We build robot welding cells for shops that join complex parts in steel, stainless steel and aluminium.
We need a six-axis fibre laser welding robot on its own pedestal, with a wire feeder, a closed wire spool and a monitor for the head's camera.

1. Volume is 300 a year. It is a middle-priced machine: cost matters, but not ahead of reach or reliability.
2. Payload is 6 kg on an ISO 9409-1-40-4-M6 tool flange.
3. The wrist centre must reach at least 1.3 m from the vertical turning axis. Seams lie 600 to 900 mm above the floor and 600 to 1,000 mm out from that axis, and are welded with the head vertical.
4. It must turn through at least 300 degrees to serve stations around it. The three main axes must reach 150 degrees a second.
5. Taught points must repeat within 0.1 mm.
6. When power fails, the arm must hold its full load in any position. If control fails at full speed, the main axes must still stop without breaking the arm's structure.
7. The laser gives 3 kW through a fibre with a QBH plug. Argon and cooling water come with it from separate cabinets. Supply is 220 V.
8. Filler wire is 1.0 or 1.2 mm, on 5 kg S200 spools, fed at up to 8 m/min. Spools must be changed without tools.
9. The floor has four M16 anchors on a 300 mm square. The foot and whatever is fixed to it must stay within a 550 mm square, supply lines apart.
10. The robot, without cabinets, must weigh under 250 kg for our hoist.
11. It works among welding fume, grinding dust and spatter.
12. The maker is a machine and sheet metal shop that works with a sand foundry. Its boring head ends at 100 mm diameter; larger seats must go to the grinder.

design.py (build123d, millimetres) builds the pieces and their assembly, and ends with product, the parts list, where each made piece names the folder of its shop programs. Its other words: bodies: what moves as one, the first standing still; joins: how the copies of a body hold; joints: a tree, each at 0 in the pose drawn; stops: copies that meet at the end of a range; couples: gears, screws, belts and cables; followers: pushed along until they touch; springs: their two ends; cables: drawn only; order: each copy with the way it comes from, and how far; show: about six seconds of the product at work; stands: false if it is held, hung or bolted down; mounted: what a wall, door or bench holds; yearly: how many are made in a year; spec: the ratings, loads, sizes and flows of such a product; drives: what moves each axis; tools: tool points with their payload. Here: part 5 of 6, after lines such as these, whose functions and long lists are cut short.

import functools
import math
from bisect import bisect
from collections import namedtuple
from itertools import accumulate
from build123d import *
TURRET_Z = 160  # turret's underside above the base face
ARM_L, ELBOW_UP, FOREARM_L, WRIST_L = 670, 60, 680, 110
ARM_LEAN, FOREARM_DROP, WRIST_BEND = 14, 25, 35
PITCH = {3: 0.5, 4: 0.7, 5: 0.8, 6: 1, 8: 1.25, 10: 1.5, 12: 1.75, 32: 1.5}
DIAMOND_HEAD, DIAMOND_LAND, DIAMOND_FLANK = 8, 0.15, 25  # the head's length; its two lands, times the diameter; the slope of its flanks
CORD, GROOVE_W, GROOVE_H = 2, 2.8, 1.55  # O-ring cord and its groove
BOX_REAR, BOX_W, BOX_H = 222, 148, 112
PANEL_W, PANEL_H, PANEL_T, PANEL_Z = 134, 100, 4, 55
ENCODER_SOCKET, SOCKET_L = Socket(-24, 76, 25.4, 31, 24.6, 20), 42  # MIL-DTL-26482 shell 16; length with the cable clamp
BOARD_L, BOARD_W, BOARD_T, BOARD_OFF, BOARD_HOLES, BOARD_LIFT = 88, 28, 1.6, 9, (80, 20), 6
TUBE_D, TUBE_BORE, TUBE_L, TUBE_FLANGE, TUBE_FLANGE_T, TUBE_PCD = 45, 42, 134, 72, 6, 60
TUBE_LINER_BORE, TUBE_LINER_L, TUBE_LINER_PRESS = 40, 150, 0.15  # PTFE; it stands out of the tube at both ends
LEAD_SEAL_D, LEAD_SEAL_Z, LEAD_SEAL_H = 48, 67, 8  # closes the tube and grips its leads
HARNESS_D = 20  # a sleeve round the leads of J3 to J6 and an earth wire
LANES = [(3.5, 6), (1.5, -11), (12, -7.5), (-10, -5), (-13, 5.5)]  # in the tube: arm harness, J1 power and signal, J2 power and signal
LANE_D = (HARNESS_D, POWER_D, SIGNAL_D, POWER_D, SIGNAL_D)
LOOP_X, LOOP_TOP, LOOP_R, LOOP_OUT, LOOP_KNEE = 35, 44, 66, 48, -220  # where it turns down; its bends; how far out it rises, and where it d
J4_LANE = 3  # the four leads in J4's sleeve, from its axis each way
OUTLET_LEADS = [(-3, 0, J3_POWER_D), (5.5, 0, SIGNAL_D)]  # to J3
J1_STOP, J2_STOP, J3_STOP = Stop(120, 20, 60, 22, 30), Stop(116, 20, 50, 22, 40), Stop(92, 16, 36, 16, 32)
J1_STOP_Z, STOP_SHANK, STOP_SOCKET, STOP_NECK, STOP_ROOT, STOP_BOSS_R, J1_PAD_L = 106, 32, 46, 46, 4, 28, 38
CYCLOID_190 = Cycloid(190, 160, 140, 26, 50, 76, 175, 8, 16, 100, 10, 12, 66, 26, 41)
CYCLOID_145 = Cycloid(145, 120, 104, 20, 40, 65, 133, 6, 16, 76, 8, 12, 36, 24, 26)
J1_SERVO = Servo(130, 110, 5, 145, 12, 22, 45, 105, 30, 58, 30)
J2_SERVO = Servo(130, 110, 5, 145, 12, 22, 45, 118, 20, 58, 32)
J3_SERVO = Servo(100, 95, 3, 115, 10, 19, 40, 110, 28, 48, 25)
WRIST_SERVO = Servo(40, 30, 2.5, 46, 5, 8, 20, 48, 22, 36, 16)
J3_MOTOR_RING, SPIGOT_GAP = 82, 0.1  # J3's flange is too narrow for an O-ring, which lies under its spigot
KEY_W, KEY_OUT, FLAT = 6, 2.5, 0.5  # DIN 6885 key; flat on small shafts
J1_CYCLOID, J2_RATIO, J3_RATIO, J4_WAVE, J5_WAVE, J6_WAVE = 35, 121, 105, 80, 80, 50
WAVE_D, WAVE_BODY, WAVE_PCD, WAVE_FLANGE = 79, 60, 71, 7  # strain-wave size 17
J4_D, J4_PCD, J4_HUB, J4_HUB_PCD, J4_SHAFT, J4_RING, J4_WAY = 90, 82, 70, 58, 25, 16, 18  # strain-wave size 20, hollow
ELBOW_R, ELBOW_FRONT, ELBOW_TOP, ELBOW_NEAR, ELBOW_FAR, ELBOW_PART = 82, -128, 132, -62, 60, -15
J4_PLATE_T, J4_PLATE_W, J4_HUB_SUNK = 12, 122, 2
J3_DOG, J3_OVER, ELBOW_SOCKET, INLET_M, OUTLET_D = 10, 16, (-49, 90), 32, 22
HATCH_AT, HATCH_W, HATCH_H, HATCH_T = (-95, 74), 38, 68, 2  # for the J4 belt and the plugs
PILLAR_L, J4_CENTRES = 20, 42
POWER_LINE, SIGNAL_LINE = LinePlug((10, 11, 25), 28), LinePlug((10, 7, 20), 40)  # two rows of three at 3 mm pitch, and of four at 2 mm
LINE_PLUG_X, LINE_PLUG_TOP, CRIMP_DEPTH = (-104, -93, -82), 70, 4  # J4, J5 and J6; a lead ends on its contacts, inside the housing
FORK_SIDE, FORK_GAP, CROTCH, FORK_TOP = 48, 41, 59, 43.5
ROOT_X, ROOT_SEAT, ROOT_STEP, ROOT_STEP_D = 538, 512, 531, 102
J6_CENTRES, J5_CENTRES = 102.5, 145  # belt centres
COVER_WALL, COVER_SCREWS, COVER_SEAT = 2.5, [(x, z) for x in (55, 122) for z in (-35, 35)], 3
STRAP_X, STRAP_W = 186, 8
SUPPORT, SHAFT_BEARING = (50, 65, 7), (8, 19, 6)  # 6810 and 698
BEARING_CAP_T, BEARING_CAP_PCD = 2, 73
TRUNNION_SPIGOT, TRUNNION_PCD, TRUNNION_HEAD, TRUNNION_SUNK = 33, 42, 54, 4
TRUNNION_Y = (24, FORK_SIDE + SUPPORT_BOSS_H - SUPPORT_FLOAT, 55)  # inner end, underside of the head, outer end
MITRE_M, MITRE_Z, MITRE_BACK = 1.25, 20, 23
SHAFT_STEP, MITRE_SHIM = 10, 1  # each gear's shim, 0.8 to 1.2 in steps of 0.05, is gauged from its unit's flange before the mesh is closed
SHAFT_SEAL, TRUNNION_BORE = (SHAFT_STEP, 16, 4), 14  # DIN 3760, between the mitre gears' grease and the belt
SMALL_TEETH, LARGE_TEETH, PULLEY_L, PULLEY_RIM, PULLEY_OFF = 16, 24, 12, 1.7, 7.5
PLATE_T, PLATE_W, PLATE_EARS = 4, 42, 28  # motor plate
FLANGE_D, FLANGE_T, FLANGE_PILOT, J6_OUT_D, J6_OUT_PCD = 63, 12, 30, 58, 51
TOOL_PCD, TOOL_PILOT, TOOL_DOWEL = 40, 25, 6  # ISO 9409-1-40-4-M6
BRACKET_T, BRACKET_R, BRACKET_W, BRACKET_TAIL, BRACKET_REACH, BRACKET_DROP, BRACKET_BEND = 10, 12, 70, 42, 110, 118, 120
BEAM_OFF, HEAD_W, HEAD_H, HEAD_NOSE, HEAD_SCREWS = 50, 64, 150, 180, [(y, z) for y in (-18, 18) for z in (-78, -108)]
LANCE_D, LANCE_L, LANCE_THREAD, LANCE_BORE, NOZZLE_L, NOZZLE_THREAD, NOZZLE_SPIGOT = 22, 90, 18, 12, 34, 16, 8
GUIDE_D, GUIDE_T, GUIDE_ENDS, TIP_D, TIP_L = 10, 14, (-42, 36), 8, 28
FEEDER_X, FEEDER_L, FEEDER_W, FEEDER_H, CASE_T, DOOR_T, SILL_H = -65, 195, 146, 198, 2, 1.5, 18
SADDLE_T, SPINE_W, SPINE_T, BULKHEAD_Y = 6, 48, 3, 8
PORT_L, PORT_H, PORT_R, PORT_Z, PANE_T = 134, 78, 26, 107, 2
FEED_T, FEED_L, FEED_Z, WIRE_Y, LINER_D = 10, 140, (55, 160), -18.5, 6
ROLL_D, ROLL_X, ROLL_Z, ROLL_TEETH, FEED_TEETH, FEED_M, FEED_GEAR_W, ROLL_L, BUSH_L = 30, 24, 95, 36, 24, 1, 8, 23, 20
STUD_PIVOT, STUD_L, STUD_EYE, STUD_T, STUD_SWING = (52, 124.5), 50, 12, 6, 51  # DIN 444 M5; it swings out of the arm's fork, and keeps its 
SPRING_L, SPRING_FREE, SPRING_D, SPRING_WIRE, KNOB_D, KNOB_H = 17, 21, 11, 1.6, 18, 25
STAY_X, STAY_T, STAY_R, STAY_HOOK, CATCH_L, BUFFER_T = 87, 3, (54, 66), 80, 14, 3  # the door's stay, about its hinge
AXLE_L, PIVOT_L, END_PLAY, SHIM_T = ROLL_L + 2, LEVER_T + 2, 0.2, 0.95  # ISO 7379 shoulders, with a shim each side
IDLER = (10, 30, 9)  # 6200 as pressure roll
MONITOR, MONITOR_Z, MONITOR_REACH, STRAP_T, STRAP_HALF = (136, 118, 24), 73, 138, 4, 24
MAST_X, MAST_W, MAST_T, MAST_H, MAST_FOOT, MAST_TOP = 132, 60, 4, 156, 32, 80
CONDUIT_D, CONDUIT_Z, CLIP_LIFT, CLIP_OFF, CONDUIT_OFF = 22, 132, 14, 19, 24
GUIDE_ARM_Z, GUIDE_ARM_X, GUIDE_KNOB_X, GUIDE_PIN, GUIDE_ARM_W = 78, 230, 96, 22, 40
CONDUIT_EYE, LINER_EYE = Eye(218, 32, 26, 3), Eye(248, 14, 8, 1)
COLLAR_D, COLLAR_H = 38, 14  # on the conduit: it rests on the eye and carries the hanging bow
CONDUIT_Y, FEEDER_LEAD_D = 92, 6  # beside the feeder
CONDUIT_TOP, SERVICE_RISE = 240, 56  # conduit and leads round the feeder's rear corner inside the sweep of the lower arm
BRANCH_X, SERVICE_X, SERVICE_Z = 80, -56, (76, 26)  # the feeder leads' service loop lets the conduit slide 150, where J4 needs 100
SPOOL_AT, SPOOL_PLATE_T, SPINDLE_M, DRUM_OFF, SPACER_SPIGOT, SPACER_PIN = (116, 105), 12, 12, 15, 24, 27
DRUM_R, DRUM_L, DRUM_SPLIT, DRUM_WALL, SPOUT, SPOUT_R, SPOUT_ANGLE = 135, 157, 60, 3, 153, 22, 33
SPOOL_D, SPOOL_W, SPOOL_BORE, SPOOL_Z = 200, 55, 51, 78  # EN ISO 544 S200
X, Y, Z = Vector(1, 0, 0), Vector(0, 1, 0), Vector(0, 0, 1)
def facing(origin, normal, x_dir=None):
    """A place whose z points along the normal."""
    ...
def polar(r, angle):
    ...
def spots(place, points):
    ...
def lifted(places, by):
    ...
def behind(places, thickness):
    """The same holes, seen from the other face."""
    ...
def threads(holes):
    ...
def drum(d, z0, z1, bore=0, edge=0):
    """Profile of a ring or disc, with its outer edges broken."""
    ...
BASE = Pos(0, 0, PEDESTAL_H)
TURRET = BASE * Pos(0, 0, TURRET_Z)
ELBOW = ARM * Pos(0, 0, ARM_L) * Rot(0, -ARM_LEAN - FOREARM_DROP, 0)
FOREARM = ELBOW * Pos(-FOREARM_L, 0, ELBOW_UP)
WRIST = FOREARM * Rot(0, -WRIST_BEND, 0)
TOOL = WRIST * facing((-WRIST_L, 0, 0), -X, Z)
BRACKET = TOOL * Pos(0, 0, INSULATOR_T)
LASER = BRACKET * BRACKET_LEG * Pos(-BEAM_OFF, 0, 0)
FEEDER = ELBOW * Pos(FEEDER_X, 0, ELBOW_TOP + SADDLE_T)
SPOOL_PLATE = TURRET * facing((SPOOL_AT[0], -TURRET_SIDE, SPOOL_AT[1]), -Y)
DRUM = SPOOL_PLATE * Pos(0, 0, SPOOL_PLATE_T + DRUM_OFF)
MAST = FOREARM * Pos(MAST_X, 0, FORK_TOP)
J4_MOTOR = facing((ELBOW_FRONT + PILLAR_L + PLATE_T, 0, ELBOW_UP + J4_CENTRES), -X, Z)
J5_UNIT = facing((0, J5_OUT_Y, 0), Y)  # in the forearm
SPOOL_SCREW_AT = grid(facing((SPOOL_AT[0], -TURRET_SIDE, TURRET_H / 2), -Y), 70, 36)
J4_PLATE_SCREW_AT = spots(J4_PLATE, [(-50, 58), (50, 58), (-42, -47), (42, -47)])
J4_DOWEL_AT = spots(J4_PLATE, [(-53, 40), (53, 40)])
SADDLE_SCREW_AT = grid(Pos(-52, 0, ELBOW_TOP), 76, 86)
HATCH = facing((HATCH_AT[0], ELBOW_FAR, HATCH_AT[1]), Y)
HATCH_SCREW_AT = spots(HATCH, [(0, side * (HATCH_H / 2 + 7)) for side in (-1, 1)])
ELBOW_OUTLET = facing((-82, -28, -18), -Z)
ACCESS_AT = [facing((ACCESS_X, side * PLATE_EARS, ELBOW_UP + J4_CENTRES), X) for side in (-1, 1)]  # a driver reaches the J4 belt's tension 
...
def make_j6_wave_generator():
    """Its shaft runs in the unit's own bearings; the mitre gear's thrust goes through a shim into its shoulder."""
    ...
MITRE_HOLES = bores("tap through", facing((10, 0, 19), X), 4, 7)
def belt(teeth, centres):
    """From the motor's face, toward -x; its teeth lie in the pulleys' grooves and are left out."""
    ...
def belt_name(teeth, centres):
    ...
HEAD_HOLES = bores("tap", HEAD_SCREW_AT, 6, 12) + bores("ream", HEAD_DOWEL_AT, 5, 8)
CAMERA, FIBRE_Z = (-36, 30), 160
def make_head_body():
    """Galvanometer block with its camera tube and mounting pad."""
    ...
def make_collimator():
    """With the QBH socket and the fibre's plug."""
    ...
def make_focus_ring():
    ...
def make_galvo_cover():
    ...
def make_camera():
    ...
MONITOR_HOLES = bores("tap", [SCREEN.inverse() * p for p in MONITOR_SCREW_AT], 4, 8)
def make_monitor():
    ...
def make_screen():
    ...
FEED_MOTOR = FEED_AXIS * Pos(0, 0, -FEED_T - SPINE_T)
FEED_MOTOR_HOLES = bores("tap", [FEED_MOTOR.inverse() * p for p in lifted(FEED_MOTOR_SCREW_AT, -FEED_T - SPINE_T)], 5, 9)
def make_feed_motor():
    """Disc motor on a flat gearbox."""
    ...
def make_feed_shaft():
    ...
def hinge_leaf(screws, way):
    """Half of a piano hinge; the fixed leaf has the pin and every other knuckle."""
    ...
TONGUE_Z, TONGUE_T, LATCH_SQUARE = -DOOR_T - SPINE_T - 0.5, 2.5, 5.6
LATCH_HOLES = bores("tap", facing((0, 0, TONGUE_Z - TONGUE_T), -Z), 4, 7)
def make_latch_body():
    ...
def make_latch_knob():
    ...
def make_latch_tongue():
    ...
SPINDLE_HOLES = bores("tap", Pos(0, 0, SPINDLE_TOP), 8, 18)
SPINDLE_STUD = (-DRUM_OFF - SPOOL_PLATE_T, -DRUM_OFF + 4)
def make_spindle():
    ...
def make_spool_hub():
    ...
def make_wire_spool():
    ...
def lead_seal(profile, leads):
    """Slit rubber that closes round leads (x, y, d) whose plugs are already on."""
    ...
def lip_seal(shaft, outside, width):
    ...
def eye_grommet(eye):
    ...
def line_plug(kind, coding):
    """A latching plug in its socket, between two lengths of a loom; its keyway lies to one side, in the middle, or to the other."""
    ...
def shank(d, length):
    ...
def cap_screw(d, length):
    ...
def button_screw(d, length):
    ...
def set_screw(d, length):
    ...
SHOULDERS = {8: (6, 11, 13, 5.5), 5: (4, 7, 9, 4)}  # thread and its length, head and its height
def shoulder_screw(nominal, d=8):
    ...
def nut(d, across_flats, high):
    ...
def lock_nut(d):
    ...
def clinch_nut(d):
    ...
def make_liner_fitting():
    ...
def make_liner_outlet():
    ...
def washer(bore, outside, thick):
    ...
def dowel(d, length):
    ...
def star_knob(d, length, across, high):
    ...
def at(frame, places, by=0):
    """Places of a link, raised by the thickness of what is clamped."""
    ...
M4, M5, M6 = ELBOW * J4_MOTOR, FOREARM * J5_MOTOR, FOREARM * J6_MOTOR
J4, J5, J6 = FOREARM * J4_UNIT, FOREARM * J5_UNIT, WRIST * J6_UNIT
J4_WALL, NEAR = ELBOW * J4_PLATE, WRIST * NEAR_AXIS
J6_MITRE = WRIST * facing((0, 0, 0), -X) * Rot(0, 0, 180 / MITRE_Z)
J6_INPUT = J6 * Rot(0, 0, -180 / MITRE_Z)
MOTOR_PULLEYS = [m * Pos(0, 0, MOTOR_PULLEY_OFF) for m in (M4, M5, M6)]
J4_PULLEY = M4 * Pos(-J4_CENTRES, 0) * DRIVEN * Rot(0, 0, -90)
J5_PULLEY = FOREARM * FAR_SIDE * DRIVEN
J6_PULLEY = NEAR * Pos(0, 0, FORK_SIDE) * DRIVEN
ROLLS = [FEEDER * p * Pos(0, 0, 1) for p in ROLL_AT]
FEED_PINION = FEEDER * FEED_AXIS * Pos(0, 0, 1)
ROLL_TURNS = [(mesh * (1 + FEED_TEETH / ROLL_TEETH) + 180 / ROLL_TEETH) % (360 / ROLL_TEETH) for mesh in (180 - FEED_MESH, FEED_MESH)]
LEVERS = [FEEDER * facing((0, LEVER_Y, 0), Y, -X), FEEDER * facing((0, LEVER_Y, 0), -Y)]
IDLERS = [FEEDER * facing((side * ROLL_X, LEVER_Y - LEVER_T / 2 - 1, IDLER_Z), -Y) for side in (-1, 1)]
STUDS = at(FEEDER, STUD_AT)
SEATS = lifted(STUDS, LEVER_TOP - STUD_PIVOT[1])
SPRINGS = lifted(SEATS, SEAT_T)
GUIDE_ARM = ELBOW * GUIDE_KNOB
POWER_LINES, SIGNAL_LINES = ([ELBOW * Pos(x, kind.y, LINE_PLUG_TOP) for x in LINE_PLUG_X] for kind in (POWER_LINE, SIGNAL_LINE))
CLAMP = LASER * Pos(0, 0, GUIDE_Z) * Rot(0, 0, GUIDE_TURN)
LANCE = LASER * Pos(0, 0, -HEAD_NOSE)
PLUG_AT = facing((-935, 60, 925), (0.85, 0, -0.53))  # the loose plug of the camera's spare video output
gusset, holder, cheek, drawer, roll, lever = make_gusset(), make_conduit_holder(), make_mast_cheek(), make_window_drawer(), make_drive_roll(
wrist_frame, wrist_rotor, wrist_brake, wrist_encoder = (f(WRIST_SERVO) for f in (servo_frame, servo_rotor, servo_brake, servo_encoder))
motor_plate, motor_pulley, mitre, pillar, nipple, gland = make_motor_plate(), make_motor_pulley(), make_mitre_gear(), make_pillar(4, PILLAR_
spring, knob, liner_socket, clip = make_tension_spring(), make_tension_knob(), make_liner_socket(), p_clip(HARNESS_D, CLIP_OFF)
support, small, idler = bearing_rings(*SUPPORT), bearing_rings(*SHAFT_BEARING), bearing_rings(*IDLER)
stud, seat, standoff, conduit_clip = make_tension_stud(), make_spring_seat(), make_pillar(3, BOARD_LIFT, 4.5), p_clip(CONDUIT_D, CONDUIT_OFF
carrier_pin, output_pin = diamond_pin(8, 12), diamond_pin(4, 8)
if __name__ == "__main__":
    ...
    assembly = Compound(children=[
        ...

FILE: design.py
        ELBOW * ELBOW_OUTLET * lead_seal([(0, -8), (OUTLET_D / 2 + 0.3, -8), (OUTLET_D / 2 + 0.3, 0), (14, 0), (13, 4), (0, 4)], OUTLET_LEADS),  # Lead grommet-1
        *[p * set_screw(10, 8) for p in at(ELBOW, ACCESS_AT)],  # Access plug
        POWER_LINES[0] * line_plug(POWER_LINE, 0),  # J4 power plug-1
        POWER_LINES[1] * line_plug(POWER_LINE, 1),  # J5 power plug-1
        POWER_LINES[2] * line_plug(POWER_LINE, 2),  # J6 power plug-1
        SIGNAL_LINES[0] * line_plug(SIGNAL_LINE, 0),  # J4 signal plug-1
        SIGNAL_LINES[1] * line_plug(SIGNAL_LINE, 1),  # J5 signal plug-1
        SIGNAL_LINES[2] * line_plug(SIGNAL_LINE, 2),  # J6 signal plug-1
        ELBOW * HATCH * make_hatch_cover(),  # Hatch cover-1
        *[p * button_screw(4, 8) for p in at(ELBOW, HATCH_SCREW_AT, HATCH_T)],  # Hatch screw
        # J4
        J4_WALL * make_j4_plate(),  # J4 plate-1
        *[p * cap_screw(6, 20) for p in at(ELBOW, behind(J4_PLATE_SCREW_AT, 6))],  # J4 plate screw
        *[p * dowel(5, 16) for p in at(ELBOW, J4_DOWEL_AT, -8)],  # J4 dowel
        J4 * make_j4_reducer_case(),  # J4 reducer case-1
        J4 * make_j4_reducer_output(),  # J4 reducer output-1
        J4 * make_j4_wave_generator(),  # J4 wave generator-1
        *[p * cap_screw(5, 16) for p in at(J4_WALL, J4_HUB_SCREW_AT, -J4_HUB_SUNK)],  # J4 case screw
        *[p * cap_screw(4, 25) for p in at(FOREARM, J4_OUT_SCREW_AT, J4_RING)],  # J4 output screw
        J4 * J4_OUT_DOWEL * Rot(180, 0, 90) * output_pin,  # J4 output dowel-1
        FOREARM * ROOT * turned([(ROOT_STEP_D / 2 - 1.2, -7), (56, -7), (56, -3), (54, -2), (57, 2), (55.5, 2), (ROOT_STEP_D / 2 - 1.2, -2)]),  # V ring-1
        *[p * pillar for p in at(J4_WALL, PILLAR_AT)],  # Pillar
        *[m * wrist_frame for m in (M4, M5, M6)],  # Wrist stator
        *[m * wrist_rotor for m in (M4, M5, M6)],  # Wrist rotor
        *[m * wrist_brake for m in (M4, M5, M6)],  # Wrist brake
        *[m * wrist_encoder for m in (M4 * Rot(0, 0, 180), M5, M6)],  # Wrist encoder
        *[m * motor_plate for m in (M4, M5, M6)],  # Motor plate
        *[p * button_screw(4, 10) for m in (M4, M5, M6) for p in at(m, behind(MOTOR_SCREW_AT, WRIST_SERVO.flange))],  # Wrist motor screw
        *[p * cap_screw(4, 10) for p in at(M4, behind(EAR_AT, 0)) + at(M5, EAR_AT, PLATE_T) + at(M6, EAR_AT, PLATE_T)],  # Tension screw
        *[p * motor_pulley for p in (*MOTOR_PULLEYS, J6_PULLEY)],  # Motor pulley
        *[p * pulley_screw(SMALL_TEETH) * Pos(0, 0, 4 - FLAT + 6 - pulley_r(SMALL_TEETH)) * set_screw(4, 6) for p in (*MOTOR_PULLEYS, J6_PULLEY)],  # Pulley screw
        J4_PULLEY * make_j4_pulley(),  # J4 pulley-1
        J4_PULLEY * pulley_screw(LARGE_TEETH) * Pos(0, 0, J4_SHAFT / 2 - FLAT + 4 - pulley_r(LARGE_TEETH)) * set_screw(4, 4),  # J4 pulley screw-1
        M4 * belt(LARGE_TEETH, J4_CENTRES),  # J4 belt-1
        # J5
        FOREARM * make_forearm(),  # Forearm-1
        J5 * make_j5_reducer_case(),  # J5 reducer case-1
        WRIST * J5_UNIT * make_j5_reducer_output(),  # J5 reducer output-1
        J5 * make_j5_wave_generator(),  # J5 wave generator-1
        *[p * cap_screw(4, 10) for p in at(FOREARM, J5_CASE_SCREW_AT, WAVE_FLANGE - 4)],  # J5 case screw
        *[p * washer(4.3, 8, 0.5) for p in at(WRIST, J5_OUT_SCREW_AT)],  # J5 output washer
        *[p * cap_screw(4, 16) for p in at(WRIST, J5_OUT_SCREW_AT, 0.5)],  # J5 output screw
        WRIST * J5_UNIT * J5_OUT_FACE[0] * Pos(0, 0, -6) * dowel(4, 12),  # J5 output dowel-1
        J5_PULLEY * make_j5_pulley(),  # J5 pulley-1
        J5_PULLEY * pulley_screw(LARGE_TEETH) * Pos(0, 0, 4 - FLAT + 12 - pulley_r(LARGE_TEETH)) * set_screw(4, 12),  # J5 pulley screw-1
        M5 * belt(LARGE_TEETH, J5_CENTRES),  # J5 belt-1
        FOREARM * NEAR_SIDE * make_near_belt_cover(),  # Near belt cover-1
        FOREARM * FAR_SIDE * make_far_belt_cover(),  # Far belt cover-1
        *[p * cap_screw(4, 10) for side in (NEAR_SIDE, FAR_SIDE) for p in at(FOREARM, spots(side, COVER_SCREWS), COVER_SEAT)],  # Cover screw
        WRIST * make_wrist_housing(),  # Wrist housing-1
        *[p * set_screw(6, 6) for p in at(WRIST, MITRE_PLUG_AT, -0.5)],  # Mitre plug
        NEAR * make_trunnion(),  # Trunnion-1
        *[p * cap_screw(4, 20) for p in at(NEAR, TRUNNION_HEAD_AT, -TRUNNION_SUNK)],  # Trunnion screw
        NEAR * Pos(0, 0, TRUNNION_Y[1] - SUPPORT[2]) * support[0],  # Support inner ring-1
        NEAR * Pos(0, 0, TRUNNION_Y[1] - SUPPORT[2]) * support[1],  # Support outer ring-1
        FOREARM * SUPPORT_FACE * make_bearing_cap(),  # Bearing cap-1
        *[p * button_screw(3, 10) for p in at(FOREARM * SUPPORT_FACE, BEARING_CAP_SCREW_AT, BEARING_CAP_T)],  # Bearing cap screw
        # J6
        NEAR * make_j6_shaft(),  # J6 shaft-1

        NEAR * Pos(0, 0, SEAL_Y) * lip_seal(*SHAFT_SEAL),  # Shaft seal-1
        *[NEAR * Pos(0, 0, z) * small[0] for z in (TRUNNION_Y[0], TRUNNION_Y[2] - SHAFT_BEARING[2])],  # Shaft inner ring
        *[NEAR * Pos(0, 0, z) * small[1] for z in (TRUNNION_Y[0], TRUNNION_Y[2] - SHAFT_BEARING[2])],  # Shaft outer ring
        *[p * Pos(0, 0, z) * washer(8.1, 11, MITRE_SHIM) for p, z in ((NEAR, MITRE_BACK), (NEAR, TRUNNION_Y[2]), (J6_MITRE, MITRE_BACK))],  # Shaft shim
        *[p * mitre for p in (NEAR, J6_MITRE)],  # Mitre gear
        *[p * MITRE_HOLES[0].place * Pos(0, 0, -FLAT) * set_screw(4, 6) for p in (NEAR, J6_MITRE)],  # Mitre screw
        M6 * belt(SMALL_TEETH, J6_CENTRES),  # J6 belt-1
        J6 * make_j6_reducer_case(),  # J6 reducer case-1
        J6 * make_j6_reducer_output(),  # J6 reducer output-1
        J6_INPUT * make_j6_wave_generator(),  # J6 wave generator-1
        *[p * cap_screw(4, 12) for p in at(WRIST, J6_CASE_SCREW_AT, 4)],  # J6 case screw
        TOOL * make_tool_flange(),  # Tool flange-1
        TOOL * J6_OUT_DOWEL * Pos(0, 0, -FLANGE_T) * output_pin,  # J6 output dowel-1
        *[p * cap_screw(3, 16) for p in at(TOOL, FLANGE_SCREW_AT, -4)],  # Flange screw
        # Laser head
        TOOL * TOOL_DOWEL_AT * Pos(0, 0, 1 - FLANGE_T) * dowel(TOOL_DOWEL, 30),  # Tool dowel-1
        TOOL * make_insulator(),  # Insulator-1
        BRACKET * make_head_bracket(),  # Head bracket-1
        *[p * washer(6.4, 12, 1.6) for p in at(BRACKET, TOOL_SCREW_AT, BRACKET_T)],  # Tool washer
        *[p * cap_screw(6, 30) for p in at(BRACKET, TOOL_SCREW_AT, BRACKET_T + 1.6)],  # Tool screw
        LASER * make_head_body(),  # Head body-1
        LASER * make_collimator(),  # Collimator-1
        LASER * make_focus_ring(),  # Focus ring-1
        LASER * make_galvo_cover(),  # Galvo cover-1
        LASER * Pos(*CAMERA) * make_camera(),  # Camera-1
        *[LASER * facing((-HEAD_W / 2, -8, z), -X) * drawer for z in (-12, -42)],  # Window drawer
        *[p * cap_screw(6, 20) for p in at(LASER, HEAD_SCREW_AT, BRACKET_T)],  # Head screw
        *[p * dowel(5, 16) for p in at(LASER, HEAD_DOWEL_AT, -8)],  # Head dowel
        LANCE * make_nozzle_tube(),  # Nozzle tube-1
        LANCE * Pos(0, 0, -LANCE_L) * make_gas_nozzle(),  # Gas nozzle-1
        CLAMP * make_wire_clamp(),  # Wire clamp-1
        CLAMP * WIRE_GUIDE * make_wire_tube(),  # Wire tube-1
        CLAMP * WIRE_GUIDE * Pos(0, 0, GUIDE_ENDS[0]) * make_wire_nozzle(),  # Wire nozzle-1
        *[p * cap_screw(4, 8) for p in (CLAMP * CLAMP_SCREW_AT[0] * Pos(0, 0, 0.97), CLAMP * CLAMP_SCREW_AT[1] * Pos(0, 0, 3))],  # Clamp screw
        CLAMP * WIRE_GUIDE * Pos(0, 0, GUIDE_ENDS[1]) * make_liner_fitting(),  # Liner fitting-1
        PLUG_AT * turned([(0, 0), (4, 0), (7, 8), (7, 20), (8, 20), (8, 32), (0, 32)]),  # Camera plug-1
        # Conduit mast and guide
        *[MAST * Rot(0, 0, a) * cheek for a in (0, 180)],  # Mast cheek
        *[p * cap_screw(5, 12) for p in at(FOREARM, MAST_SCREW_AT, MAST_T)],  # Mast screw
        *[MAST * Rot(0, 0, a) * holder for a in (0, 180)],  # Conduit holder
        *[p * cap_screw(5, 70) for p in at(MAST, HOLDER_SCREW_AT, MAST_T)],  # Holder screw
        *[p * lock_nut(5) for p in at(MAST, behind(HOLDER_SCREW_AT, MAST_W - MAST_T))],  # Holder nut
        FOREARM * facing((STRAP_X, 0, 0), X) * turned(drum(99, 0, STRAP_W, 94)),  # Forearm band-1
        ELBOW * make_saddle(),  # Saddle-1
        GUIDE_ARM * make_guide_arm(),  # Guide arm-1
        GUIDE_ARM * Pos(0, 0, SADDLE_T) * star_knob(6, 12, 30, 24),  # Guide knob-1
        GUIDE_ARM * Pos(GUIDE_PIN, 0, -SADDLE_T) * dowel(6, 12),  # Guide pin-1
        ELBOW * Pos(CONDUIT_EYE.x, 0, GUIDE_ARM_Z) * eye_grommet(CONDUIT_EYE),  # Guide grommet-1
        ELBOW * Pos(LINER_EYE.x, 0, GUIDE_ARM_Z) * eye_grommet(LINER_EYE),  # Liner grommet-1
        ELBOW * Pos(CONDUIT_EYE.x, 0, GUIDE_ARM_Z + SADDLE_T + 2) * washer(CONDUIT_D, COLLAR_D, COLLAR_H),  # Conduit collar-1
        # Wire feeder
        FEEDER * make_feeder_case(),  # Feeder case-1
        FEEDER * make_rear_wall(),  # Rear wall-1
        FEEDER * make_bulkhead(),  # Bulkhead-1
        FEEDER * make_spine(),  # Spine-1
        *[p * clinch_nut(3) for p in at(FEEDER, behind(SILL_SCREW_AT + COVER_SILL_AT, CASE_T))],  # Sill nut
        *[p * clinch_nut(4) for p in at(FEEDER, behind(STRAP_SCREW_AT, CASE_T))],  # Monitor nut
        *[p * clinch_nut(4) for p in at(FEEDER, behind(FRONT_SCREW_AT, CASE_T))],  # Front nut
        *[p * button_screw(4, 6) for p in at(FEEDER, FRONT_SCREW_AT)],  # Front screw
        *[p * clinch_nut(5) for p in at(FEEDER, behind(FEED_SCREW_AT, FEED_T + SPINE_T))],  # Bulkhead nut
        *[p * cap_screw(6, 20) for p in at(ELBOW, SADDLE_SCREW_AT, SADDLE_T + CASE_T)],  # Feeder screw
        FEEDER * make_feed_plate(),  # Feed plate-1
        *[p * cap_screw(5, 12) for p in at(FEEDER, FEED_SCREW_AT, -FEED_SCREW_SUNK)],  # Feed plate screw
        FEEDER * MID_GUIDE * make_centre_guide(),  # Centre guide-1
        FEEDER * FEED_MOTOR * make_feed_motor(),  # Feed motor-1
        FEEDER * FEED_MOTOR * make_feed_shaft(),  # Feed shaft-1
        *[p * button_screw(5, 20) for p in at(FEEDER, FEED_MOTOR_SCREW_AT)],  # Feed motor screw
        FEED_PINION * make_feed_pinion(),  # Feed pinion-1
        FEED_PINION * FEED_PINION_SCREW * Pos(0, 0, -FLAT) * set_screw(4, 4),  # Feed pinion screw-1
        *[p * Rot(0, 0, a) * roll for p, a in zip(ROLLS, ROLL_TURNS)],  # Drive roll
        *[p * washer(8.03, ROLL_BORE + 0.04, BUSH_L) for p in lifted(ROLLS, (ROLL_L - BUSH_L) / 2)],  # Roll bush
        *[p * shoulder_screw(AXLE_L) for p in at(FEEDER, ROLL_AT, AXLE_L + END_PLAY)],  # Roll axle
        *[p * lever for p in LEVERS],  # Pressure arm
        *[p * washer(8.1, 14, SHIM_T) for p in at(FEEDER, SHIM_AT)],  # Axle shim
        *[p * shoulder_screw(PIVOT_L) for p in at(FEEDER, PIVOT_AT, PIVOT_L + END_PLAY)],  # Arm pivot
        *[p * idler[0] for p in IDLERS],  # Pressure roll inner ring
        *[p * idler[1] for p in IDLERS],  # Pressure roll
        *[p * washer(10.1, 16, 1) for p in lifted(IDLERS, -1)],  # Roll shim
        *[p * cap_screw(10, 20) for p in lifted(IDLERS, IDLER[2])],  # Roll screw
        *[p * stud for p in STUDS],  # Tension stud
        *[p * washer(5.1, 8, STUD_OFF - 0.05) for p in at(FEEDER, STUD_PIVOT_AT)],  # Stud spacer
        *[p * shoulder_screw(STUD_OFF + STUD_T, 5) for p in at(FEEDER, STUD_PIVOT_AT, STUD_OFF + STUD_T + END_PLAY)],  # Stud pivot
        *[p * seat for p in SEATS],  # Spring seat
        *[p * spring for p in SPRINGS],  # Tension spring
        *[p * knob for p in lifted(SPRINGS, SPRING_L)],  # Tension knob
        *[p * liner_socket for p in at(FEEDER, LINER_AT)],  # Liner socket
        *[p * LINER_SCREW * set_screw(3, 3) for p in at(FEEDER, LINER_AT)],  # Liner screw
        FEEDER * hinge_leaf(SILL_SCREW_AT, -1),  # Hinge fixed leaf-1
        FEEDER * hinge_leaf(DOOR_SCREW_AT, 1),  # Hinge door leaf-1
        *[p * button_screw(3, 5) for p in at(FEEDER, SILL_SCREW_AT, 1)],  # Sill screw
        *[p * button_screw(3, 4) for p in at(FEEDER, DOOR_SCREW_AT, 1)],  # Door screw
        FEEDER * make_feeder_door(),  # Feeder door-1
        FEEDER * make_door_stay(),  # Door stay-1
        FEEDER * facing((STAY_X + STAY_T / 2, CASE_T - CASE_FLAT, sum(CATCH_Z) / 2), Y) * turned(drum(10, 0, BUFFER_T)),  # Door buffer-1
        *[p * clinch_nut(3) for p in at(FEEDER, behind(DOOR_SCREW_AT, DOOR_T))],  # Door nut
        FEEDER * facing((0, DOOR_T + PANE_T - CASE_SIDE, PORT_Z), -Y) * make_pane(),  # Pane-1
        *[p * button_screw(3, 8) for p in at(FEEDER, PANE_SCREW_AT)],  # Pane screw
        *[p * lock_nut(3) for p in at(FEEDER, behind(PANE_SCREW_AT, DOOR_T + PANE_T))],  # Pane nut
        FEEDER * LATCH * make_latch_body(),  # Latch body-1
        FEEDER * LATCH * make_latch_knob(),  # Latch knob-1
        FEEDER * behind([LATCH], DOOR_T)[0] * nut(16, 19, 2.8),  # Latch nut-1
        FEEDER * LATCH * make_latch_tongue(),  # Latch tongue-1
        FEEDER * LATCH * LATCH_HOLES[0].place * button_screw(4, 6),  # Latch screw-1
        FEEDER * make_feeder_cover(),  # Feeder cover-1
        *[FEEDER * Pos(x, 0) * end_strip(DOOR_STRIP) for x in (-STRIP_X, STRIP_X)],  # Door strip
        *[FEEDER * Pos(x, 0) * end_strip(COVER_STRIP) for x in (-STRIP_X, STRIP_X)],  # Cover strip
        *[FEEDER * Pos(x, 0) * end_strip(CORNER_STRIP) for x in (-STRIP_X, STRIP_X)],  # Corner strip
        FEEDER * Pos(FEEDER_L / 2, STRIP_W / 2 - CASE_FLAT) * Rot(0, 0, -90) * end_strip(CATCH_STRIP),  # Catch strip-1
        *[p * button_screw(3, 5) for p in at(FEEDER, COVER_SILL_AT + COVER_TOP_AT, DOOR_T)],  # Feeder cover screw
        *[p * gland for p in at(FEEDER, REAR_GLAND_AT + FRONT_GLAND_AT)],  # Feeder gland
        *[p * nut(12, 17, 4) for p in at(FEEDER, behind(REAR_GLAND_AT + FRONT_GLAND_AT, CASE_T))],  # Gland nut
        FEEDER * make_monitor_bracket(),  # Monitor bracket-1
        FEEDER * SCREEN * make_monitor(),  # Monitor-1
        FEEDER * SCREEN * make_screen(),  # Monitor screen-1
        *[p * cap_screw(4, 10) for p in at(FEEDER, STRAP_SCREW_AT + MONITOR_SCREW_AT, STRAP_T)],  # Monitor screw
        # Spool
        SPOOL_PLATE * make_spool_bracket(),  # Spool bracket-1
        *[p * cap_screw(8, 25) for p in at(TURRET, SPOOL_SCREW_AT, SPOOL_PLATE_T)],  # Spool bracket screw
        DRUM * make_spindle(),  # Spindle-1
        DRUM * make_spool_hub(),  # Spool hub-1
        DRUM * make_spool_spacer(),  # Spool spacer-1
        DRUM * SPOOL_PIN * Pos(0, 0, DRUM_WALL - 24.5) * dowel(5, 24),  # Spool pin-1
        DRUM * make_spool_case(),  # Spool case-1
        DRUM * make_wire_spool(),  # Wire spool-1
        DRUM * Pos(0, 0, SPOOL_Z + SPOOL_W) * turned(drum(80, 0, 9, 50, 1)),  # Hub nut-1
        DRUM * make_spool_lid(),  # Spool lid-1
        DRUM * Pos(0, 0, DRUM_L + 1.5) * turned([*shank(8, 16), (20, 0), (20, 5), (17, 7), (0, 7)]),  # Lid knob-1
        DRUM * LINER_PORT * make_liner_outlet(),  # Liner outlet-1
    ])


# ======================================================================== Product
BLACK, GREY, RED, SILVER = "#141416 paint", "#bfc1c3 paint", "#e0566c paint", "aluminium"
AL_CAST, AL_BAR, AL_SHEET = "aluminium A356", "aluminium 6061-T6", "aluminium 5052-H32"
STEEL, STRONG_STEEL, SHEET = "mild steel S235", "structural steel S355", "steel DC01"
COUNT, PIECES = {}, {}


def made(name, material, finish, count=1, **more):
    COUNT[name], PIECES[name] = count, {"folder": name.lower().replace(" ", "_"), "material": material, "finish": finish, **more}


def bought(name, sold_as, count=1, finish=None, material=None, grams=None, holes=(), **more):
    given = {"finish": finish, "material": material, "grams": grams, "threads": threads(holes), **more}
    COUNT[name], PIECES[name] = count, {"bought": sold_as, **{k: v for k, v in given.items() if v}}


def thread(male, d, z0, z1, pitch=None):
    return {"male": male, "d": d, "pitch": pitch or PITCH[d], "from": [0, 0, z0], "to": [0, 0, z1]}


for name, count in (("Foot plate", 1), ("Column", 1), ("Gusset", 4), ("Top plate", 1), ("Connector plate", 1), ("Spool bracket", 1),
                    ("Conduit bracket", 1)):
    made(name, STEEL, BLACK, count)
made("Base", "cast iron", BLACK)
made("Turret", "ductile iron", BLACK)
made("Lower arm", "ductile iron", GREY)
for name in ("Elbow housing", "Forearm", "Wrist housing"):
    made(name, AL_CAST, GREY)
for name in ("Floor plate", "Feeder case", "Rear wall", "Bulkhead", "Spine"):
    made(name, SHEET, BLACK)
made("Monitor bracket", STRONG_STEEL, BLACK)
for name in ("Feeder door", "Door stay", "Feeder cover"):
    made(name, SHEET, RED)
made("J1 stop pin", STRONG_STEEL, "blackened steel")
made("Bearing cap", SHEET, "zinc steel")
for name in ("Saddle", "Guide arm"):
    made(name, STRONG_STEEL, "zinc steel")
for name in ("Shoulder cap", "Elbow cap", "Hatch cover"):
    made(name, AL_SHEET, GREY)
for name in ("Near belt cover", "Far belt cover"):
    made(name, "ABS", "#bfc1c3 plastic")
for name in ("Spool case", "Spool lid", "Battery cover"):
    made(name, "ABS", "#2a2a2d plastic")
for name in ("Centre gear", "J1 pinion"):
    made(name, "alloy steel 42CrMo4", "steel")
for name, finish in (("Cable tube", "blackened steel"), ("Trunnion", "steel"), ("J6 shaft", "steel"), ("Tool flange", "blackened steel")):
    made(name, "steel C45", finish)
for name, count in (("Motor pulley", 4), ("J4 pulley", 1), ("J5 pulley", 1), ("Wire clamp", 1), ("Feed plate", 1), ("Pressure arm", 2),
                    ("Spool spacer", 1)):
    made(name, AL_BAR, SILVER, count)
made("Battery board", "FR4", "green plastic")
made("J4 plate", AL_BAR, GREY)
made("Motor plate", STEEL, "zinc steel", 3)
made("Insulator", "phenolic laminate", "black plastic")
made("Conduit holder", "acetal (POM)", "black plastic", 2)
made("Head bracket", STEEL, "zinc steel")
made("Mast cheek", AL_SHEET, SILVER, 2)
made("Nozzle tube", AL_BAR, SILVER, threads=[thread(True, LANCE_THREAD, 2, 10, 1), thread(True, NOZZLE_THREAD, -LANCE_L - 2, LANCE_END, 1)])
made("Gas nozzle", "copper", "nickel", threads=[thread(False, NOZZLE_THREAD, 0, -NOZZLE_TAP, 1)])
made("Wire tube", "brass C360", "nickel",
     threads=[thread(False, 6, GUIDE_ENDS[0], GUIDE_ENDS[0] + 9), thread(False, 6, GUIDE_ENDS[1], GUIDE_ENDS[1] - 9)])
made("Wire nozzle", "brass C360", "nickel", threads=[thread(True, 6, 2, 7)])
made("Pane", "acrylic", "clear")
made("Feed pinion", "steel C45", "blackened steel")
made("Drive roll", "alloy steel 42CrMo4", "blackened steel", 2)
made("Tension spring", "spring steel", "steel", 2)
made("Tension knob", AL_BAR, SILVER, 2)
made("Liner socket", "brass C360", "brass", 2)
made("Centre guide", "brass C360", "brass")
made("Spring seat", "brass C360", "brass", 2)

# The brakes of J2 and J3 hold 2 and 1.8 times the load at full reach. Dropped at speed, with J1's, they put about 180 N m on J4's bearing.
for name, rating, brake, servo, count, finish, grams in (
        ("J1", "1 kW 4.8 N m, up to 4000 rpm", 4, J1_SERVO, 1, BLACK, (4900, 1500, 1500, 200)),
        ("J2", "1.5 kW 7.2 N m, up to 4000 rpm", 8, J2_SERVO, 1, "#22357a paint", (5900, 1900, 1500, 200)),
        ("J3", "1 kW 3.2 N m, up to 5000 rpm", 2.4, J3_SERVO, 1, BLACK, (2700, 850, 900, 150)),
        ("Wrist", "100 W 0.32 N m, up to 6500 rpm", 0.35, WRIST_SERVO, 3, BLACK, (300, 90, 180, 50))):
    sold_as = (f"AC servo motor, {servo.frame} frame, 220 V {rating}, with oil seal, 24 V {brake} N m spring brake, "
               "and 17-bit absolute encoder that reports the winding's thermal protector")
    bought(f"{name} stator", sold_as, count, finish, "steel", grams[0])
    bought(f"{name} rotor", sold_as, count, "steel", "steel", grams[1], shaft_thread(servo) if servo != WRIST_SERVO else ())
    bought(f"{name} brake", sold_as, count, "#3c3d40 paint", "steel", grams[2])
    bought(f"{name} encoder", sold_as, count, "#8a8c90 paint", "aluminium", grams[3])
for sold_as, parts in (
        (f"hollow cycloidal reducer, 190 flange, {J1_CYCLOID}:1, 410 N m, with main bearings and output seal",
         (("J1 reducer case", 4000, ()), ("J1 reducer carrier", 6000, carrier_holes(CYCLOID_190)), ("J1 reducer input", 1100, J1_INPUT_HOLES))),
        (f"two-stage cycloidal reducer, 190 flange, {J2_RATIO}:1, 600 N m, with main bearings and output seal",
         (("J2 reducer case", 4000, ()), ("J2 reducer carrier", 7000, carrier_holes(CYCLOID_190)), ("J2 input gear", 330, ()))),
        (f"two-stage cycloidal reducer, 145 flange, {J3_RATIO}:1, 167 N m, with main bearings and output seal",
         (("J3 reducer case", 1900, ()), ("J3 reducer carrier", 2800, carrier_holes(CYCLOID_145)), ("J3 input gear", 300, ()))),
        (f"hollow strain wave reducer, size 20, {J4_WAVE}:1, 34 N m, with crossed roller bearing for 187 N m running",
         (("J4 reducer case", 520, J4_HUB_HOLES), ("J4 reducer output", 520, ()), ("J4 wave generator", 190, ()))),
        (f"strain wave reducer, size 17, {J5_WAVE}:1, 29 N m, with crossed roller bearing and input shaft",
         (("J5 reducer case", 400, ()), ("J5 reducer output", 200, J5_OUT_HOLES), ("J5 wave generator", 90, ()))),
        (f"strain wave reducer, size 17, {J6_WAVE}:1, 21 N m, with crossed roller bearing and input shaft",
         (("J6 reducer case", 470, ()), ("J6 reducer output", 250, J6_OUT_HOLES), ("J6 wave generator", 100, ())))):
    for name, grams, holes in parts:
        bought(name, sold_as, 1, BLACK if name in ("J1 reducer case", "J1 reducer carrier", "J2 reducer case") else "steel", "steel", grams, holes)
for name, count, finish, grams, holes, more in (
        ("Head body", 1, SILVER, 1400, HEAD_HOLES, {}), ("Collimator", 1, "stainless steel", 500, (), {}),
        ("Galvo cover", 1, "#e8602c paint", 150, (), {}), ("Camera", 1, "#e8602c paint", 70, (), {}),
        ("Focus ring", 1, "#1c1a2e paint", 110, (), {"threads": [thread(False, LANCE_THREAD, -HEAD_NOSE, 12 - HEAD_NOSE, 1)]}),
        ("Window drawer", 2, "#8e1f24 paint", 20, (), {})):
    bought(name, "wobble laser welding head, 3 kW, QBH, with two galvanometers and camera", count, finish, "aluminium", grams, holes, **more)
bought("Monitor", "crosshair monitor 12 V 4 W", 1, "black plastic", "ABS", 300, MONITOR_HOLES)
bought("Monitor screen", "crosshair monitor 12 V 4 W", 1, "#24382c plastic", "glass", 40)
bought("Feed motor", "disc gear motor 24 V 60 W 150 rpm 3 N m with encoder", 1, "black paint", "steel", 1400, FEED_MOTOR_HOLES)
bought("Feed shaft", "disc gear motor 24 V 60 W 150 rpm 3 N m with encoder", 1, "steel", "steel", 30)
bought("Spindle", "spool hub with friction brake", 1, "zinc steel", "steel", 750, SPINDLE_HOLES)
PIECES["Spindle"]["threads"].append(thread(True, SPINDLE_M, *SPINDLE_STUD))
bought("Spool hub", "spool hub with friction brake", 1, "black plastic", "PA6", 150,
       threads=[thread(True, 50, SPOOL_Z + SPOOL_W, SPOOL_Z + SPOOL_W + 9, 3)])
bought("Hub nut", "spool retaining nut M50x3", 1, "black plastic", "PA6", 30, threads=[thread(False, 50, 0, 9, 3)])
bought("Wire spool", "S200 spool with 5 kg of 1.2 mm welding wire", 1, "stainless steel", "steel", 5200, prop=True)
bought("Lid knob", "flat knurled knob M8x16", 1, "#2a2a2d plastic", "PA6", 20, threads=[thread(True, 8, 0, -16)])
bought("Guide knob", "star knob M6x12", 1, "black plastic", "PA6", 14, threads=[thread(True, 6, 0, -12)])
bought("Liner fitting", "push-in fitting M6 for 6 mm tube", 1, "nickel", "brass", 8, threads=[thread(True, 6, 0, -6)])
bought("Liner outlet", "push-in liner bush for 6 mm, with strain relief and end stop", 1, "black rubber", "rubber", 8)
bought("Camera plug", "BNC plug", 1, "white plastic", "brass", 12)
for name, sold_as, grams in (("Base socket", "MIL-DTL-5015 24-10, 7 contacts of 46 A, 500 V", 110),
                             ("Arm socket", "MIL-DTL-5015 28-11, 4 contacts of 23 A and 18 of 13 A, 500 V", 140),
                             ("Encoder socket", "MIL-DTL-26482 16-26, 26 signal contacts", 45)):
    bought(name, f"circular socket with cable clamp, {sold_as}", 1, "#4a4d3a paint", "aluminium", grams)
bought("Harness gland", f"split cable gland M{INLET_M} for {HARNESS_D} mm", 1, "black plastic", "PA6", 35, threads=[thread(True, INLET_M, 0, -14)])
for axis, coding in zip(("J4", "J5", "J6"), "ABC"):
    bought(f"{axis} power plug", f"latching in-line plug and socket, 6 ways at 3 mm pitch, 250 V 5 A, coding {coding}", 1, "black plastic", "PA6", 4)
    bought(f"{axis} signal plug", f"latching in-line signal plug and socket, 8 ways at 2 mm pitch, coding {coding}", 1, "white plastic", "PA6", 2)
bought("Tube liner", f"flanged PTFE sleeve {TUBE_LINER_BORE}x{TUBE_BORE}x{TUBE_LINER_L}", 1, "white plastic", "PTFE", 42)
bought("Conduit collar", f"two-piece clamp collar {CONDUIT_D}x{COLLAR_D}x{COLLAR_H}", 1, "black plastic", "PA6", 14)
bought("Keeper washer", "large washer ISO 7094 M6", 1, "zinc steel", "steel")
for name, stop, count in (("Stop pin", J2_STOP, 3), ("J3 stop pin", J3_STOP, 3), ("Stop dog", J1_STOP, 1)):
    bought(name, f"hardened oversize dowel pin {stop.pin} s6 x {stop.length}", count, "steel", "bearing steel 100Cr6")
for name, size, count in (("Base diamond pin", "8x20", 1), ("Carrier dowel", "8x20", 3), ("J4 output dowel", "4x16", 1), ("J6 output dowel", "4x16", 1)):
    bought(name, f"hardened and ground diamond dowel pin {size}, oversize shank, head {DIAMOND_HEAD} long", count, "steel", "bearing steel 100Cr6")
for name, stop, length, count in (("Stop pad", J1_STOP, J1_PAD_L, 1), ("J2 stop pad", J2_STOP, J2_STOP.proud, 2), ("J3 stop pad", J3_STOP, J3_STOP.proud, 2)):
    bought(name, f"polyurethane buffer sleeve 90 Shore A {stop.pad}x{stop.pin}x{length}", count, "black rubber", "rubber")
bought("Mitre gear", f"hardened mitre gear, module {MITRE_M}, {MITRE_Z} teeth", 2, "steel", "steel", 30, MITRE_HOLES)
for name, teeth, centres in (("J4 belt", LARGE_TEETH, J4_CENTRES), ("J5 belt", LARGE_TEETH, J5_CENTRES), ("J6 belt", SMALL_TEETH, J6_CENTRES)):
    bought(name, belt_name(teeth, centres), 1, "black rubber", "rubber", 10)
for inner, outer, sold_as, count in (("Support inner ring", "Support outer ring", "sealed ball bearing 6810", 1),
                                     ("Shaft inner ring", "Shaft outer ring", "BEARING 698", 2),
                                     ("Pressure roll inner ring", "Pressure roll", "BEARING 6200", 2)):
    bought(inner, sold_as, count, "steel", "steel")
    bought(outer, sold_as, count, "steel", "steel")
for name in ("Hinge fixed leaf", "Hinge door leaf"):
    bought(name, "piano hinge 26 x 180", 1, "stainless steel", "stainless steel", 25)
bought("Latch body", "quarter-turn latch with wing knob and detent", 1, "black paint", "zinc", 9, threads=[thread(True, 16, 0, TONGUE_Z, 1)])
bought("Latch knob", "quarter-turn latch with wing knob and detent", 1, "black paint", "zinc", 18, LATCH_HOLES)
bought("Latch nut", "panel nut M16x1", 1, "zinc steel", "steel", threads=[thread(False, 16, 0, 2.8, 1)])
bought("Latch tongue", "latch cam 26, square drive", 1, "zinc steel", "steel")
for name, sold_as, count, grams in (
        ("Tube seal", "lip seal DIN 3760 45x55x7 FKM", 1, 10), ("V ring", "V-ring seal 100 NBR", 1, 10),
        ("Shaft seal", "lip seal DIN 3760 10x16x4 FKM", 1, 2), ("Lead seal", "split multi-hole cable seal 48 NBR", 1, 13),
        ("Lead grommet", "split two-hole grommet 22", 1, 4), ("Battery grommet", "push-in grommet 8", 1, 1),
        ("Door buffer", "self-adhesive rubber buffer 10x3", 1, 1),
        ("Door strip", "self-adhesive sponge rubber strip 7.5x2.5x175", 2, 2),
        ("Cover strip", "self-adhesive sponge rubber strip 7.5x4x196", 2, 3),
        ("Corner strip", "self-adhesive sponge rubber strip 7.5x4x21", 2, 1),
        ("Catch strip", "self-adhesive sponge rubber strip 7.5x4x29", 1, 1),
        ("Edge guard", "rubber edge channel for 13 mm plate", 1, 25), ("Liner grommet", "rubber grommet 14", 1, 1),
        ("Guide grommet", "rubber grommet 32", 1, 5), ("Forearm band", "rubber band 85x8", 1, 7)):
    bought(name, sold_as, count, "black rubber", "rubber", grams)
for name, centre_d, count in (("Large carrier O ring", CYCLOID_190.ring, 2), ("Large case O ring", CYCLOID_190.body - 2, 2),
                              ("Large motor O ring", J1_SERVO.spigot + CORD, 2),
                              ("J3 carrier O ring", CYCLOID_145.ring, 1), ("J3 case O ring", CYCLOID_145.body - 2, 1),
                              ("J3 motor O ring", J3_MOTOR_RING, 1), ("Tube O ring", TUBE_D + CORD, 1)):
    bought(name, f"ORING {centre_d - CORD}x{CORD}", count)

bought("Earth lock washer", "serrated lock washer DIN 6798 A4.3", 4, "zinc steel", "steel")  # bites through the paint
bought("Ring terminal", "crimp ring terminal M4", 4, "tin", "copper")
bought("Harness clip", f"cushioned cable clip {HARNESS_D}", 3, "black plastic", "PA6", 4)
bought("Conduit clip", f"rubber-lined steel clip DIN 3016 {CONDUIT_D}", 3, "black rubber", "steel", 14)
bought("Grease nipple", "grease nipple DIN 71412 M6", 3, "zinc steel", "steel", 3, threads=[thread(True, 6, 0, -5.5)])
bought("Standoff", f"hexagon spacer M3x{BOARD_LIFT}, male and female", 4, "nickel", "brass", 1,
       threads=[thread(True, 3, 0, -6), thread(False, 3, BOARD_LIFT, BOARD_LIFT - 4.5)])
bought("Tension stud", f"eye bolt DIN 444 B M5x{STUD_L}", 2, "zinc steel", "steel", 10, threads=[thread(True, 5, STUD_L, STUD_L - 22)])
bought("Stud pivot", f"shoulder screw 5x{STUD_OFF + STUD_T:g} M4", 2, "steel", "steel", 4,
       threads=[thread(True, 4, -STUD_OFF - STUD_T - END_PLAY, -STUD_OFF - STUD_T - END_PLAY - SHOULDERS[5][1])])
bought("Stud spacer", "spacer ring 5x8x3", 2, "steel", "steel")
bought("J5 output washer", "hardened washer ISO 7092 4", 7, "steel", "steel")
bought("Pillar", "hexagon spacer M4x20, male and female", 2, "zinc steel", "steel", 6,
       threads=[thread(True, 4, 0, -6), thread(False, 4, PILLAR_L, PILLAR_L - 9)])
for name, length, grams in (("Roll axle", AXLE_L, 17), ("Arm pivot", PIVOT_L, 12)):
    bought(name, f"shoulder screw ISO 7379 8x{length} M6", 2, "steel", "steel", grams,
           threads=[thread(True, 6, -length - END_PLAY, -length - END_PLAY - SHOULDERS[8][1])])
bought("Roll bush", f"sintered bronze bush 8x10x{BUSH_L}", 2, "bronze", "bronze", 5)
bought("Gland nut", "gland lock nut M12x1.5", 4, "black plastic", "PA6", 1, threads=[thread(False, 12, 0, 4, 1.5)])
for name, size, count in (("Shaft shim", "8x11x1", 3), ("Axle shim", "DIN 988 8x14x1", 8), ("Roll shim", "DIN 988 10x16x1", 2)):
    bought(name, f"shim ring {size}", count, "steel", "steel")
# Screws are property class 12.9 at the reducers; in aluminium they are tightened as class 8.8 (M4 to 3 N m). All get medium threadlocker; those
# that close a grease room, and the wrist housing's faces, get anaerobic sealant.
for sold_as, names in {
        "ISO4762 M3x6": {"Socket screw": 12}, "ISO4762 M3x16": {"Flange screw": 8}, "ISO4762 M4x6": {"Bonding screw": 4},
        "ISO4762 M4x8": {"Clamp screw": 2},
        "ISO4762 M4x10": {"Tension screw": 6, "J5 case screw": 8, "Cover screw": 8, "Monitor screw": 4}, "ISO4762 M4x12": {"J6 case screw": 8},
        "ISO4762 M4x16": {"J5 output screw": 7}, "ISO4762 M4x20": {"Trunnion screw": 4}, "ISO4762 M4x25": {"J4 output screw": 8},
        "ISO4762 M5x12": {"Connector plate screw": 4, "Mast screw": 4, "Feed plate screw": 4}, "ISO4762 M5x16": {"Tube screw": 3, "J4 case screw": 12},
        "ISO4762 M5x20": {"Centre gear screw": 6}, "ISO4762 M6x10": {"Clip screw": 6}, "ISO4762 M6x12": {"Keeper screw": 1},
        "ISO4762 M6x20": {"J4 plate screw": 4, "Feeder screw": 4, "Head screw": 4}, "ISO4762 M6x30": {"Input gear screw": 2, "Tool screw": 4},
        "ISO4762 M6x35": {"J3 case screw": 16}, "ISO4762 M8x10": {"Grease plug": 2}, "ISO4762 M8x12": {"Earth screw": 1},
        "ISO4762 M8x25": {"Motor screw": 12, "Spool bracket screw": 4}, "ISO4762 M8x30": {"J3 carrier screw": 12},
        "ISO4762 M8x40": {"J1 case screw": 16, "J2 case screw": 16}, "ISO4762 M8x20": {"Conduit bracket screw": 2}, "ISO4762 M10x20": {"Roll screw": 2},
        "ISO4762 M10x40": {"J1 carrier screw": 12, "J2 carrier screw": 12}, "ISO4762 M12x35": {"Base bolt": 4},
        "ISO7380 M3x4": {"Door screw": 4}, "ISO7380 M3x5": {"Sill screw": 4, "Feeder cover screw": 4, "Board screw": 4},
        "ISO7380 M3x8": {"Pane screw": 4}, "ISO7380 M3x10": {"Bearing cap screw": 4}, "ISO7380 M4x6": {"Latch screw": 1, "Front screw": 3},
        "ISO7380 M4x8": {"Hatch screw": 2, "Battery cover screw": 2},
        "ISO7380 M4x10": {"Wrist motor screw": 6}, "ISO10642 M4x12": {"Floor screw": 4},
        "ISO7380 M5x10": {"Cap screw": 8}, "ISO4762 M5x70": {"Holder screw": 2}, "ISO7380 M5x20": {"Feed motor screw": 3},
        "ISO4026 M3x3": {"Liner screw": 2}, "ISO4026 M4x4": {"J4 pulley screw": 1, "Feed pinion screw": 1},
        "ISO4026 M4x6": {"Pulley screw": 4, "Mitre screw": 2}, "ISO4026 M4x12": {"J5 pulley screw": 1},
        "ISO4026 M6x6": {"Pinion screw": 1, "Mitre plug": 2}, "ISO4026 M8x8": {"Drain plug": 1}, "ISO4026 M10x8": {"Access plug": 2},
        "ISO2338 4x12": {"J5 output dowel": 1}, "ISO2338 5x24": {"Spool pin": 1},
        "ISO2338 5x16": {"J4 dowel": 2, "Head dowel": 2}, "ISO2338 6x12": {"Guide pin": 1}, "ISO2338 6x30": {"Tool dowel": 1},
        "ISO2338 8x20": {"Base dowel": 1}, "ISO7089 M6": {"Tool washer": 4}, "ISO7089 M12": {"Base washer": 4},
        "ISO10511 M3": {"Pane nut": 4}, "ISO7040 M5": {"Holder nut": 2}, "CLINCH M3": {"Sill nut": 6, "Door nut": 4},
        "CLINCH M4": {"Monitor nut": 2, "Front nut": 3}, "CLINCH M5": {"Bulkhead nut": 4}, "GLAND M12": {"Feeder gland": 4}}.items():
    for name, count in names.items():
        bought(name, sold_as, count)


def copies(names):
    """Copies from a list such as "Base, Stop pin-2, Motor screw 5-8"; a bare name is all of its copies."""
    out = []
    for name in names.split(", "):
        piece, _, span = name.rpartition(" ")
        if name in COUNT:
            out += [f"{name}-{k + 1}" for k in range(COUNT[name])]
        elif piece in COUNT and span[0].isdigit():
            first, last = map(int, span.split("-"))
            out += [f"{piece}-{k}" for k in range(first, last + 1)]
        else:
            out.append(name)
    return out


def point(frame, *xyz):
    return list((frame * Pos(*xyz or (0, 0, 0))).position)


def toward(frame, way=Z):
    return list((frame * Pos(way)).position - frame.position)


def put(names, frame=None, way=Z, travel=60):
    return {"put": copies(names), **({"from": toward(frame, way), "travel": travel} if frame is not None else {})}


def put_round(names, frame, *moves):
    """Put along a way with corners; the moves run from its place outward."""
    return {"put": copies(names), "path": [toward(frame, move) for move in moves]}


def wound(names):  # an endless belt or band is slipped over its pulleys or its tube
    return {"put": copies(names), "in_place": "wound"}


def group(name, *steps):
    return {"group": name, "steps": list(steps)}


def hinge(name, on, moves, frame, way=Z, limits=None, now=0, **more):
    return {"name": name, "type": "hinge", "on": on, "moves": moves, "at": point(frame), "axis": toward(frame, way),
            **({"range": [v - now for v in limits]} if limits else {}), **more}


def couple(follows, drive, between, **more):
    return {"follows": follows, "drive": drive, "between": copies(between), **more}


def wrist_drive(k, motor):
    return group(f"wrist motor {k}", put(f"Wrist stator-{k}, Wrist rotor-{k}, Wrist brake-{k}, Wrist encoder-{k}"), put(f"Motor plate-{k}", motor),
                 put(f"Wrist motor screw {2 * k - 1}-{2 * k}", motor, -Z, 100),
                 put(f"Motor pulley-{k}", motor), put(f"Pulley screw-{k}", motor, X, 20))


def pressure_arm(k):
    return group(f"pressure arm {k}", put(f"Pressure arm-{k}"), put(f"Roll shim-{k}", FEEDER, -Y),
                 put(f"Pressure roll inner ring-{k}, Pressure roll-{k}", FEEDER, -Y), put(f"Roll screw-{k}", FEEDER, -Y))


def cable(d, finish, *stations, radius=None):
    """A cable from straight runs and round bends. A station is (body, frame, corner, corner, ...); a corner may give its own radius as a fourth number."""
    corners = [(body_name, Vector(point(frame, *p[:3]))) for body_name, frame, *points in stations for p in points]
    radii = [p[3] if len(p) > 3 else radius or 3.6 * d for _, _, *points in stations for p in points]
    ways = [(b[1] - a[1]).normalized() for a, b in zip(corners, corners[1:])]
    lengths = [(b[1] - a[1]).length for a, b in zip(corners, corners[1:])]
    halves = [0, *(math.tan(math.radians(a.get_angle(b)) / 2) for a, b in zip(ways, ways[1:])), 0]
    fits = [length / (a + b + 1e-9) for length, a, b in zip(lengths, halves, halves[1:])]
    through = [(*corners[0], ways[0])]
    for k in range(1, len(corners) - 1):
        back = halves[k] * min(radii[k], fits[k - 1], fits[k])
        through += [(corners[k][0], corners[k][1] + ways[k - 1] * -back, ways[k - 1]), (corners[k][0], corners[k][1] + ways[k] * back, ways[k])]
    through.append((*corners[-1], ways[-1]))
    kept = [p for k, p in enumerate(through) if k == 0 or (p[1] - through[k - 1][1]).length > 0.5]
    return {"d": d, "finish": finish, "through": [[name, list(p), list(w)] for name, p, w in kept]}


def base_lead(k, finish, socket, pin, aside, low, *stations):
    """From a socket's clamp down into the column, round the twist loop, and up lane k of the cable tube."""
    y, z, lane = socket.y + pin[0], socket.z + pin[1], LANES[k]
    rise = [v - LOOP_OUT for v in lane]
    return cable(LANE_D[k], finish, ("ground", BASE, (SOCKET_BACK, y, z), (SOCKET_BACK - 20, y, z), (LOOP_X, aside, LOOP_TOP), (LOOP_X, aside, low),
                                     (*rise, low), (*rise, LOOP_KNEE), (*lane, 0), (*lane, TURRET_Z + 40)), *stations, radius=LOOP_R)


def motor_lead(k, finish, socket, pin, aside, low, turn, *corners):
    return base_lead(k, finish, socket, pin, aside, low,
                     ("turret", TURRET, (*LANES[k], LEAD_SEAL_Z + LEAD_SEAL_H), (*LANES[k], turn), *corners))


def elbow_lead(d, finish, pin, turn, *corners, radius=None):
    """One of the harness's leads, from its place in the elbow's gland."""
    x, z = ELBOW_SOCKET[0] + pin[0], ELBOW_SOCKET[1] + pin[1]
    return cable(d, finish, ("elbow", ELBOW, (x, INLET_Y, z), (x, turn, z), *corners), radius=radius)


def wrist_leads(k, d, finish, line, feeds, tails):
    """The power (k = 0) or signal leads of J4, J5 and J6: from the gland to their in-line plugs, and on to the motors. Those of J5 and J6 pass
    through J4; a coil in the forearm takes up its twist, and lets the motors be drawn out and unplugged."""
    (_, out, deep), side = wrist_plugs()[k], J4_LANE * (1 - 2 * k)
    leads = [elbow_lead(d, finish, pin, turn, (x, line.y, z), (x, line.y, LINE_PLUG_TOP - CRIMP_DEPTH))
             for x, (pin, turn, z) in zip(LINE_PLUG_X, feeds)]
    to_j4, to_j5, to_j6 = ([(x, line.y, LINE_PLUG_TOP - line.size[2] + CRIMP_DEPTH), (x, line.y, z), *more]
                           for x, (z, *more) in zip(LINE_PLUG_X, tails))
    tail = J4_MOTOR.position.X - deep
    leads.append(cable(d, finish, ("elbow", ELBOW, *to_j4, (tail, -out, 76), (tail, -out, ELBOW_UP + J4_CENTRES))))
    for way, start, centres, phase, run in (
            (1, to_j5, J5_CENTRES, 215, [(J5_CENTRES + (15, 41)[k], deep + FORK_SIDE, -out)]),
            (-1, to_j6, J6_CENTRES, 55, [(166, (13, 30)[k], 25), (J6_CENTRES + 19, -deep - FORK_SIDE, 22 - k), (J6_CENTRES + 6, -deep - FORK_SIDE, out)])):
        coil = [(200 + 27 * n + 8 * k, *polar(31, phase + 60 * n)) for n in range(9, -1, -1)]
        leads.append(cable(d, finish, ("elbow", ELBOW, *start, (ELBOW_FRONT - 2, J4_LANE * way, ELBOW_UP + side)),
                           ("forearm", FOREARM, ((455, 495)[k], J4_LANE * way, side), *coil, *run, (centres, *run[-1][1:]))))
    return leads


def feeder_leads(k, finish, motor_y, monitor_y):
    """The feeder's power (k = 0) or signal lead. It leaves the conduit by a loop that rolls as this slides, and passes its rear gland to the feed
    motor; a branch goes on over the motor and through the front gland to the monitor."""
    y, side, (upper, lower) = GLAND_Y[k], CONDUIT_Y + 4 - 8 * k, SERVICE_Z
    back, high = FEEDER_L / 2 + 48 - 8 * k, SERVICE_RISE + 8 * k
    return [cable(FEEDER_LEAD_D, finish, ("elbow", FEEDER, *corners), radius=25) for corners in (
        [(BRANCH_X, side, 92), (BRANCH_X - 30, side, upper), (SERVICE_X, side, upper), (SERVICE_X, side, lower), (50, side, lower),
         (100, side, high), (back, y, high), (back, y, GLAND_Z), (74, y, GLAND_Z), (50, motor_y, GLAND_Z)],
        [(86, y, GLAND_Z), (64, y, GLAND_Z), (64, y, 170), (-64, y, 170), (-64, y, GLAND_Z), (-145, y, GLAND_Z), (-185, y, 152),
         (-247, monitor_y, 168), (-247, monitor_y, MONITOR_TOP)])]


WORLD = Location()
RUBBER, POWER, SIGNAL, EARTHING = "black rubber", "#1a1a1a rubber", "#2b2b2b rubber", "#7fa82a plastic"
J1_POWER, J1_SIGNAL, J2_POWER, J2_SIGNAL = (f(s) for s in (J1_SERVO, J2_SERVO) for f in (power_plug, encoder_plug))
J3_POWER, J3_SIGNAL = power_plug(J3_SERVO) + 10 * X, encoder_plug(J3_SERVO) + 8 * X
SOCKET_BACK, INLET_Y = BOX_REAR + PANEL_T - SOCKET_L, ELBOW_FAR - 14
J2_NOW, J3_NOW = 90 + ARM_LEAN, -ARM_LEAN - FOREARM_DROP
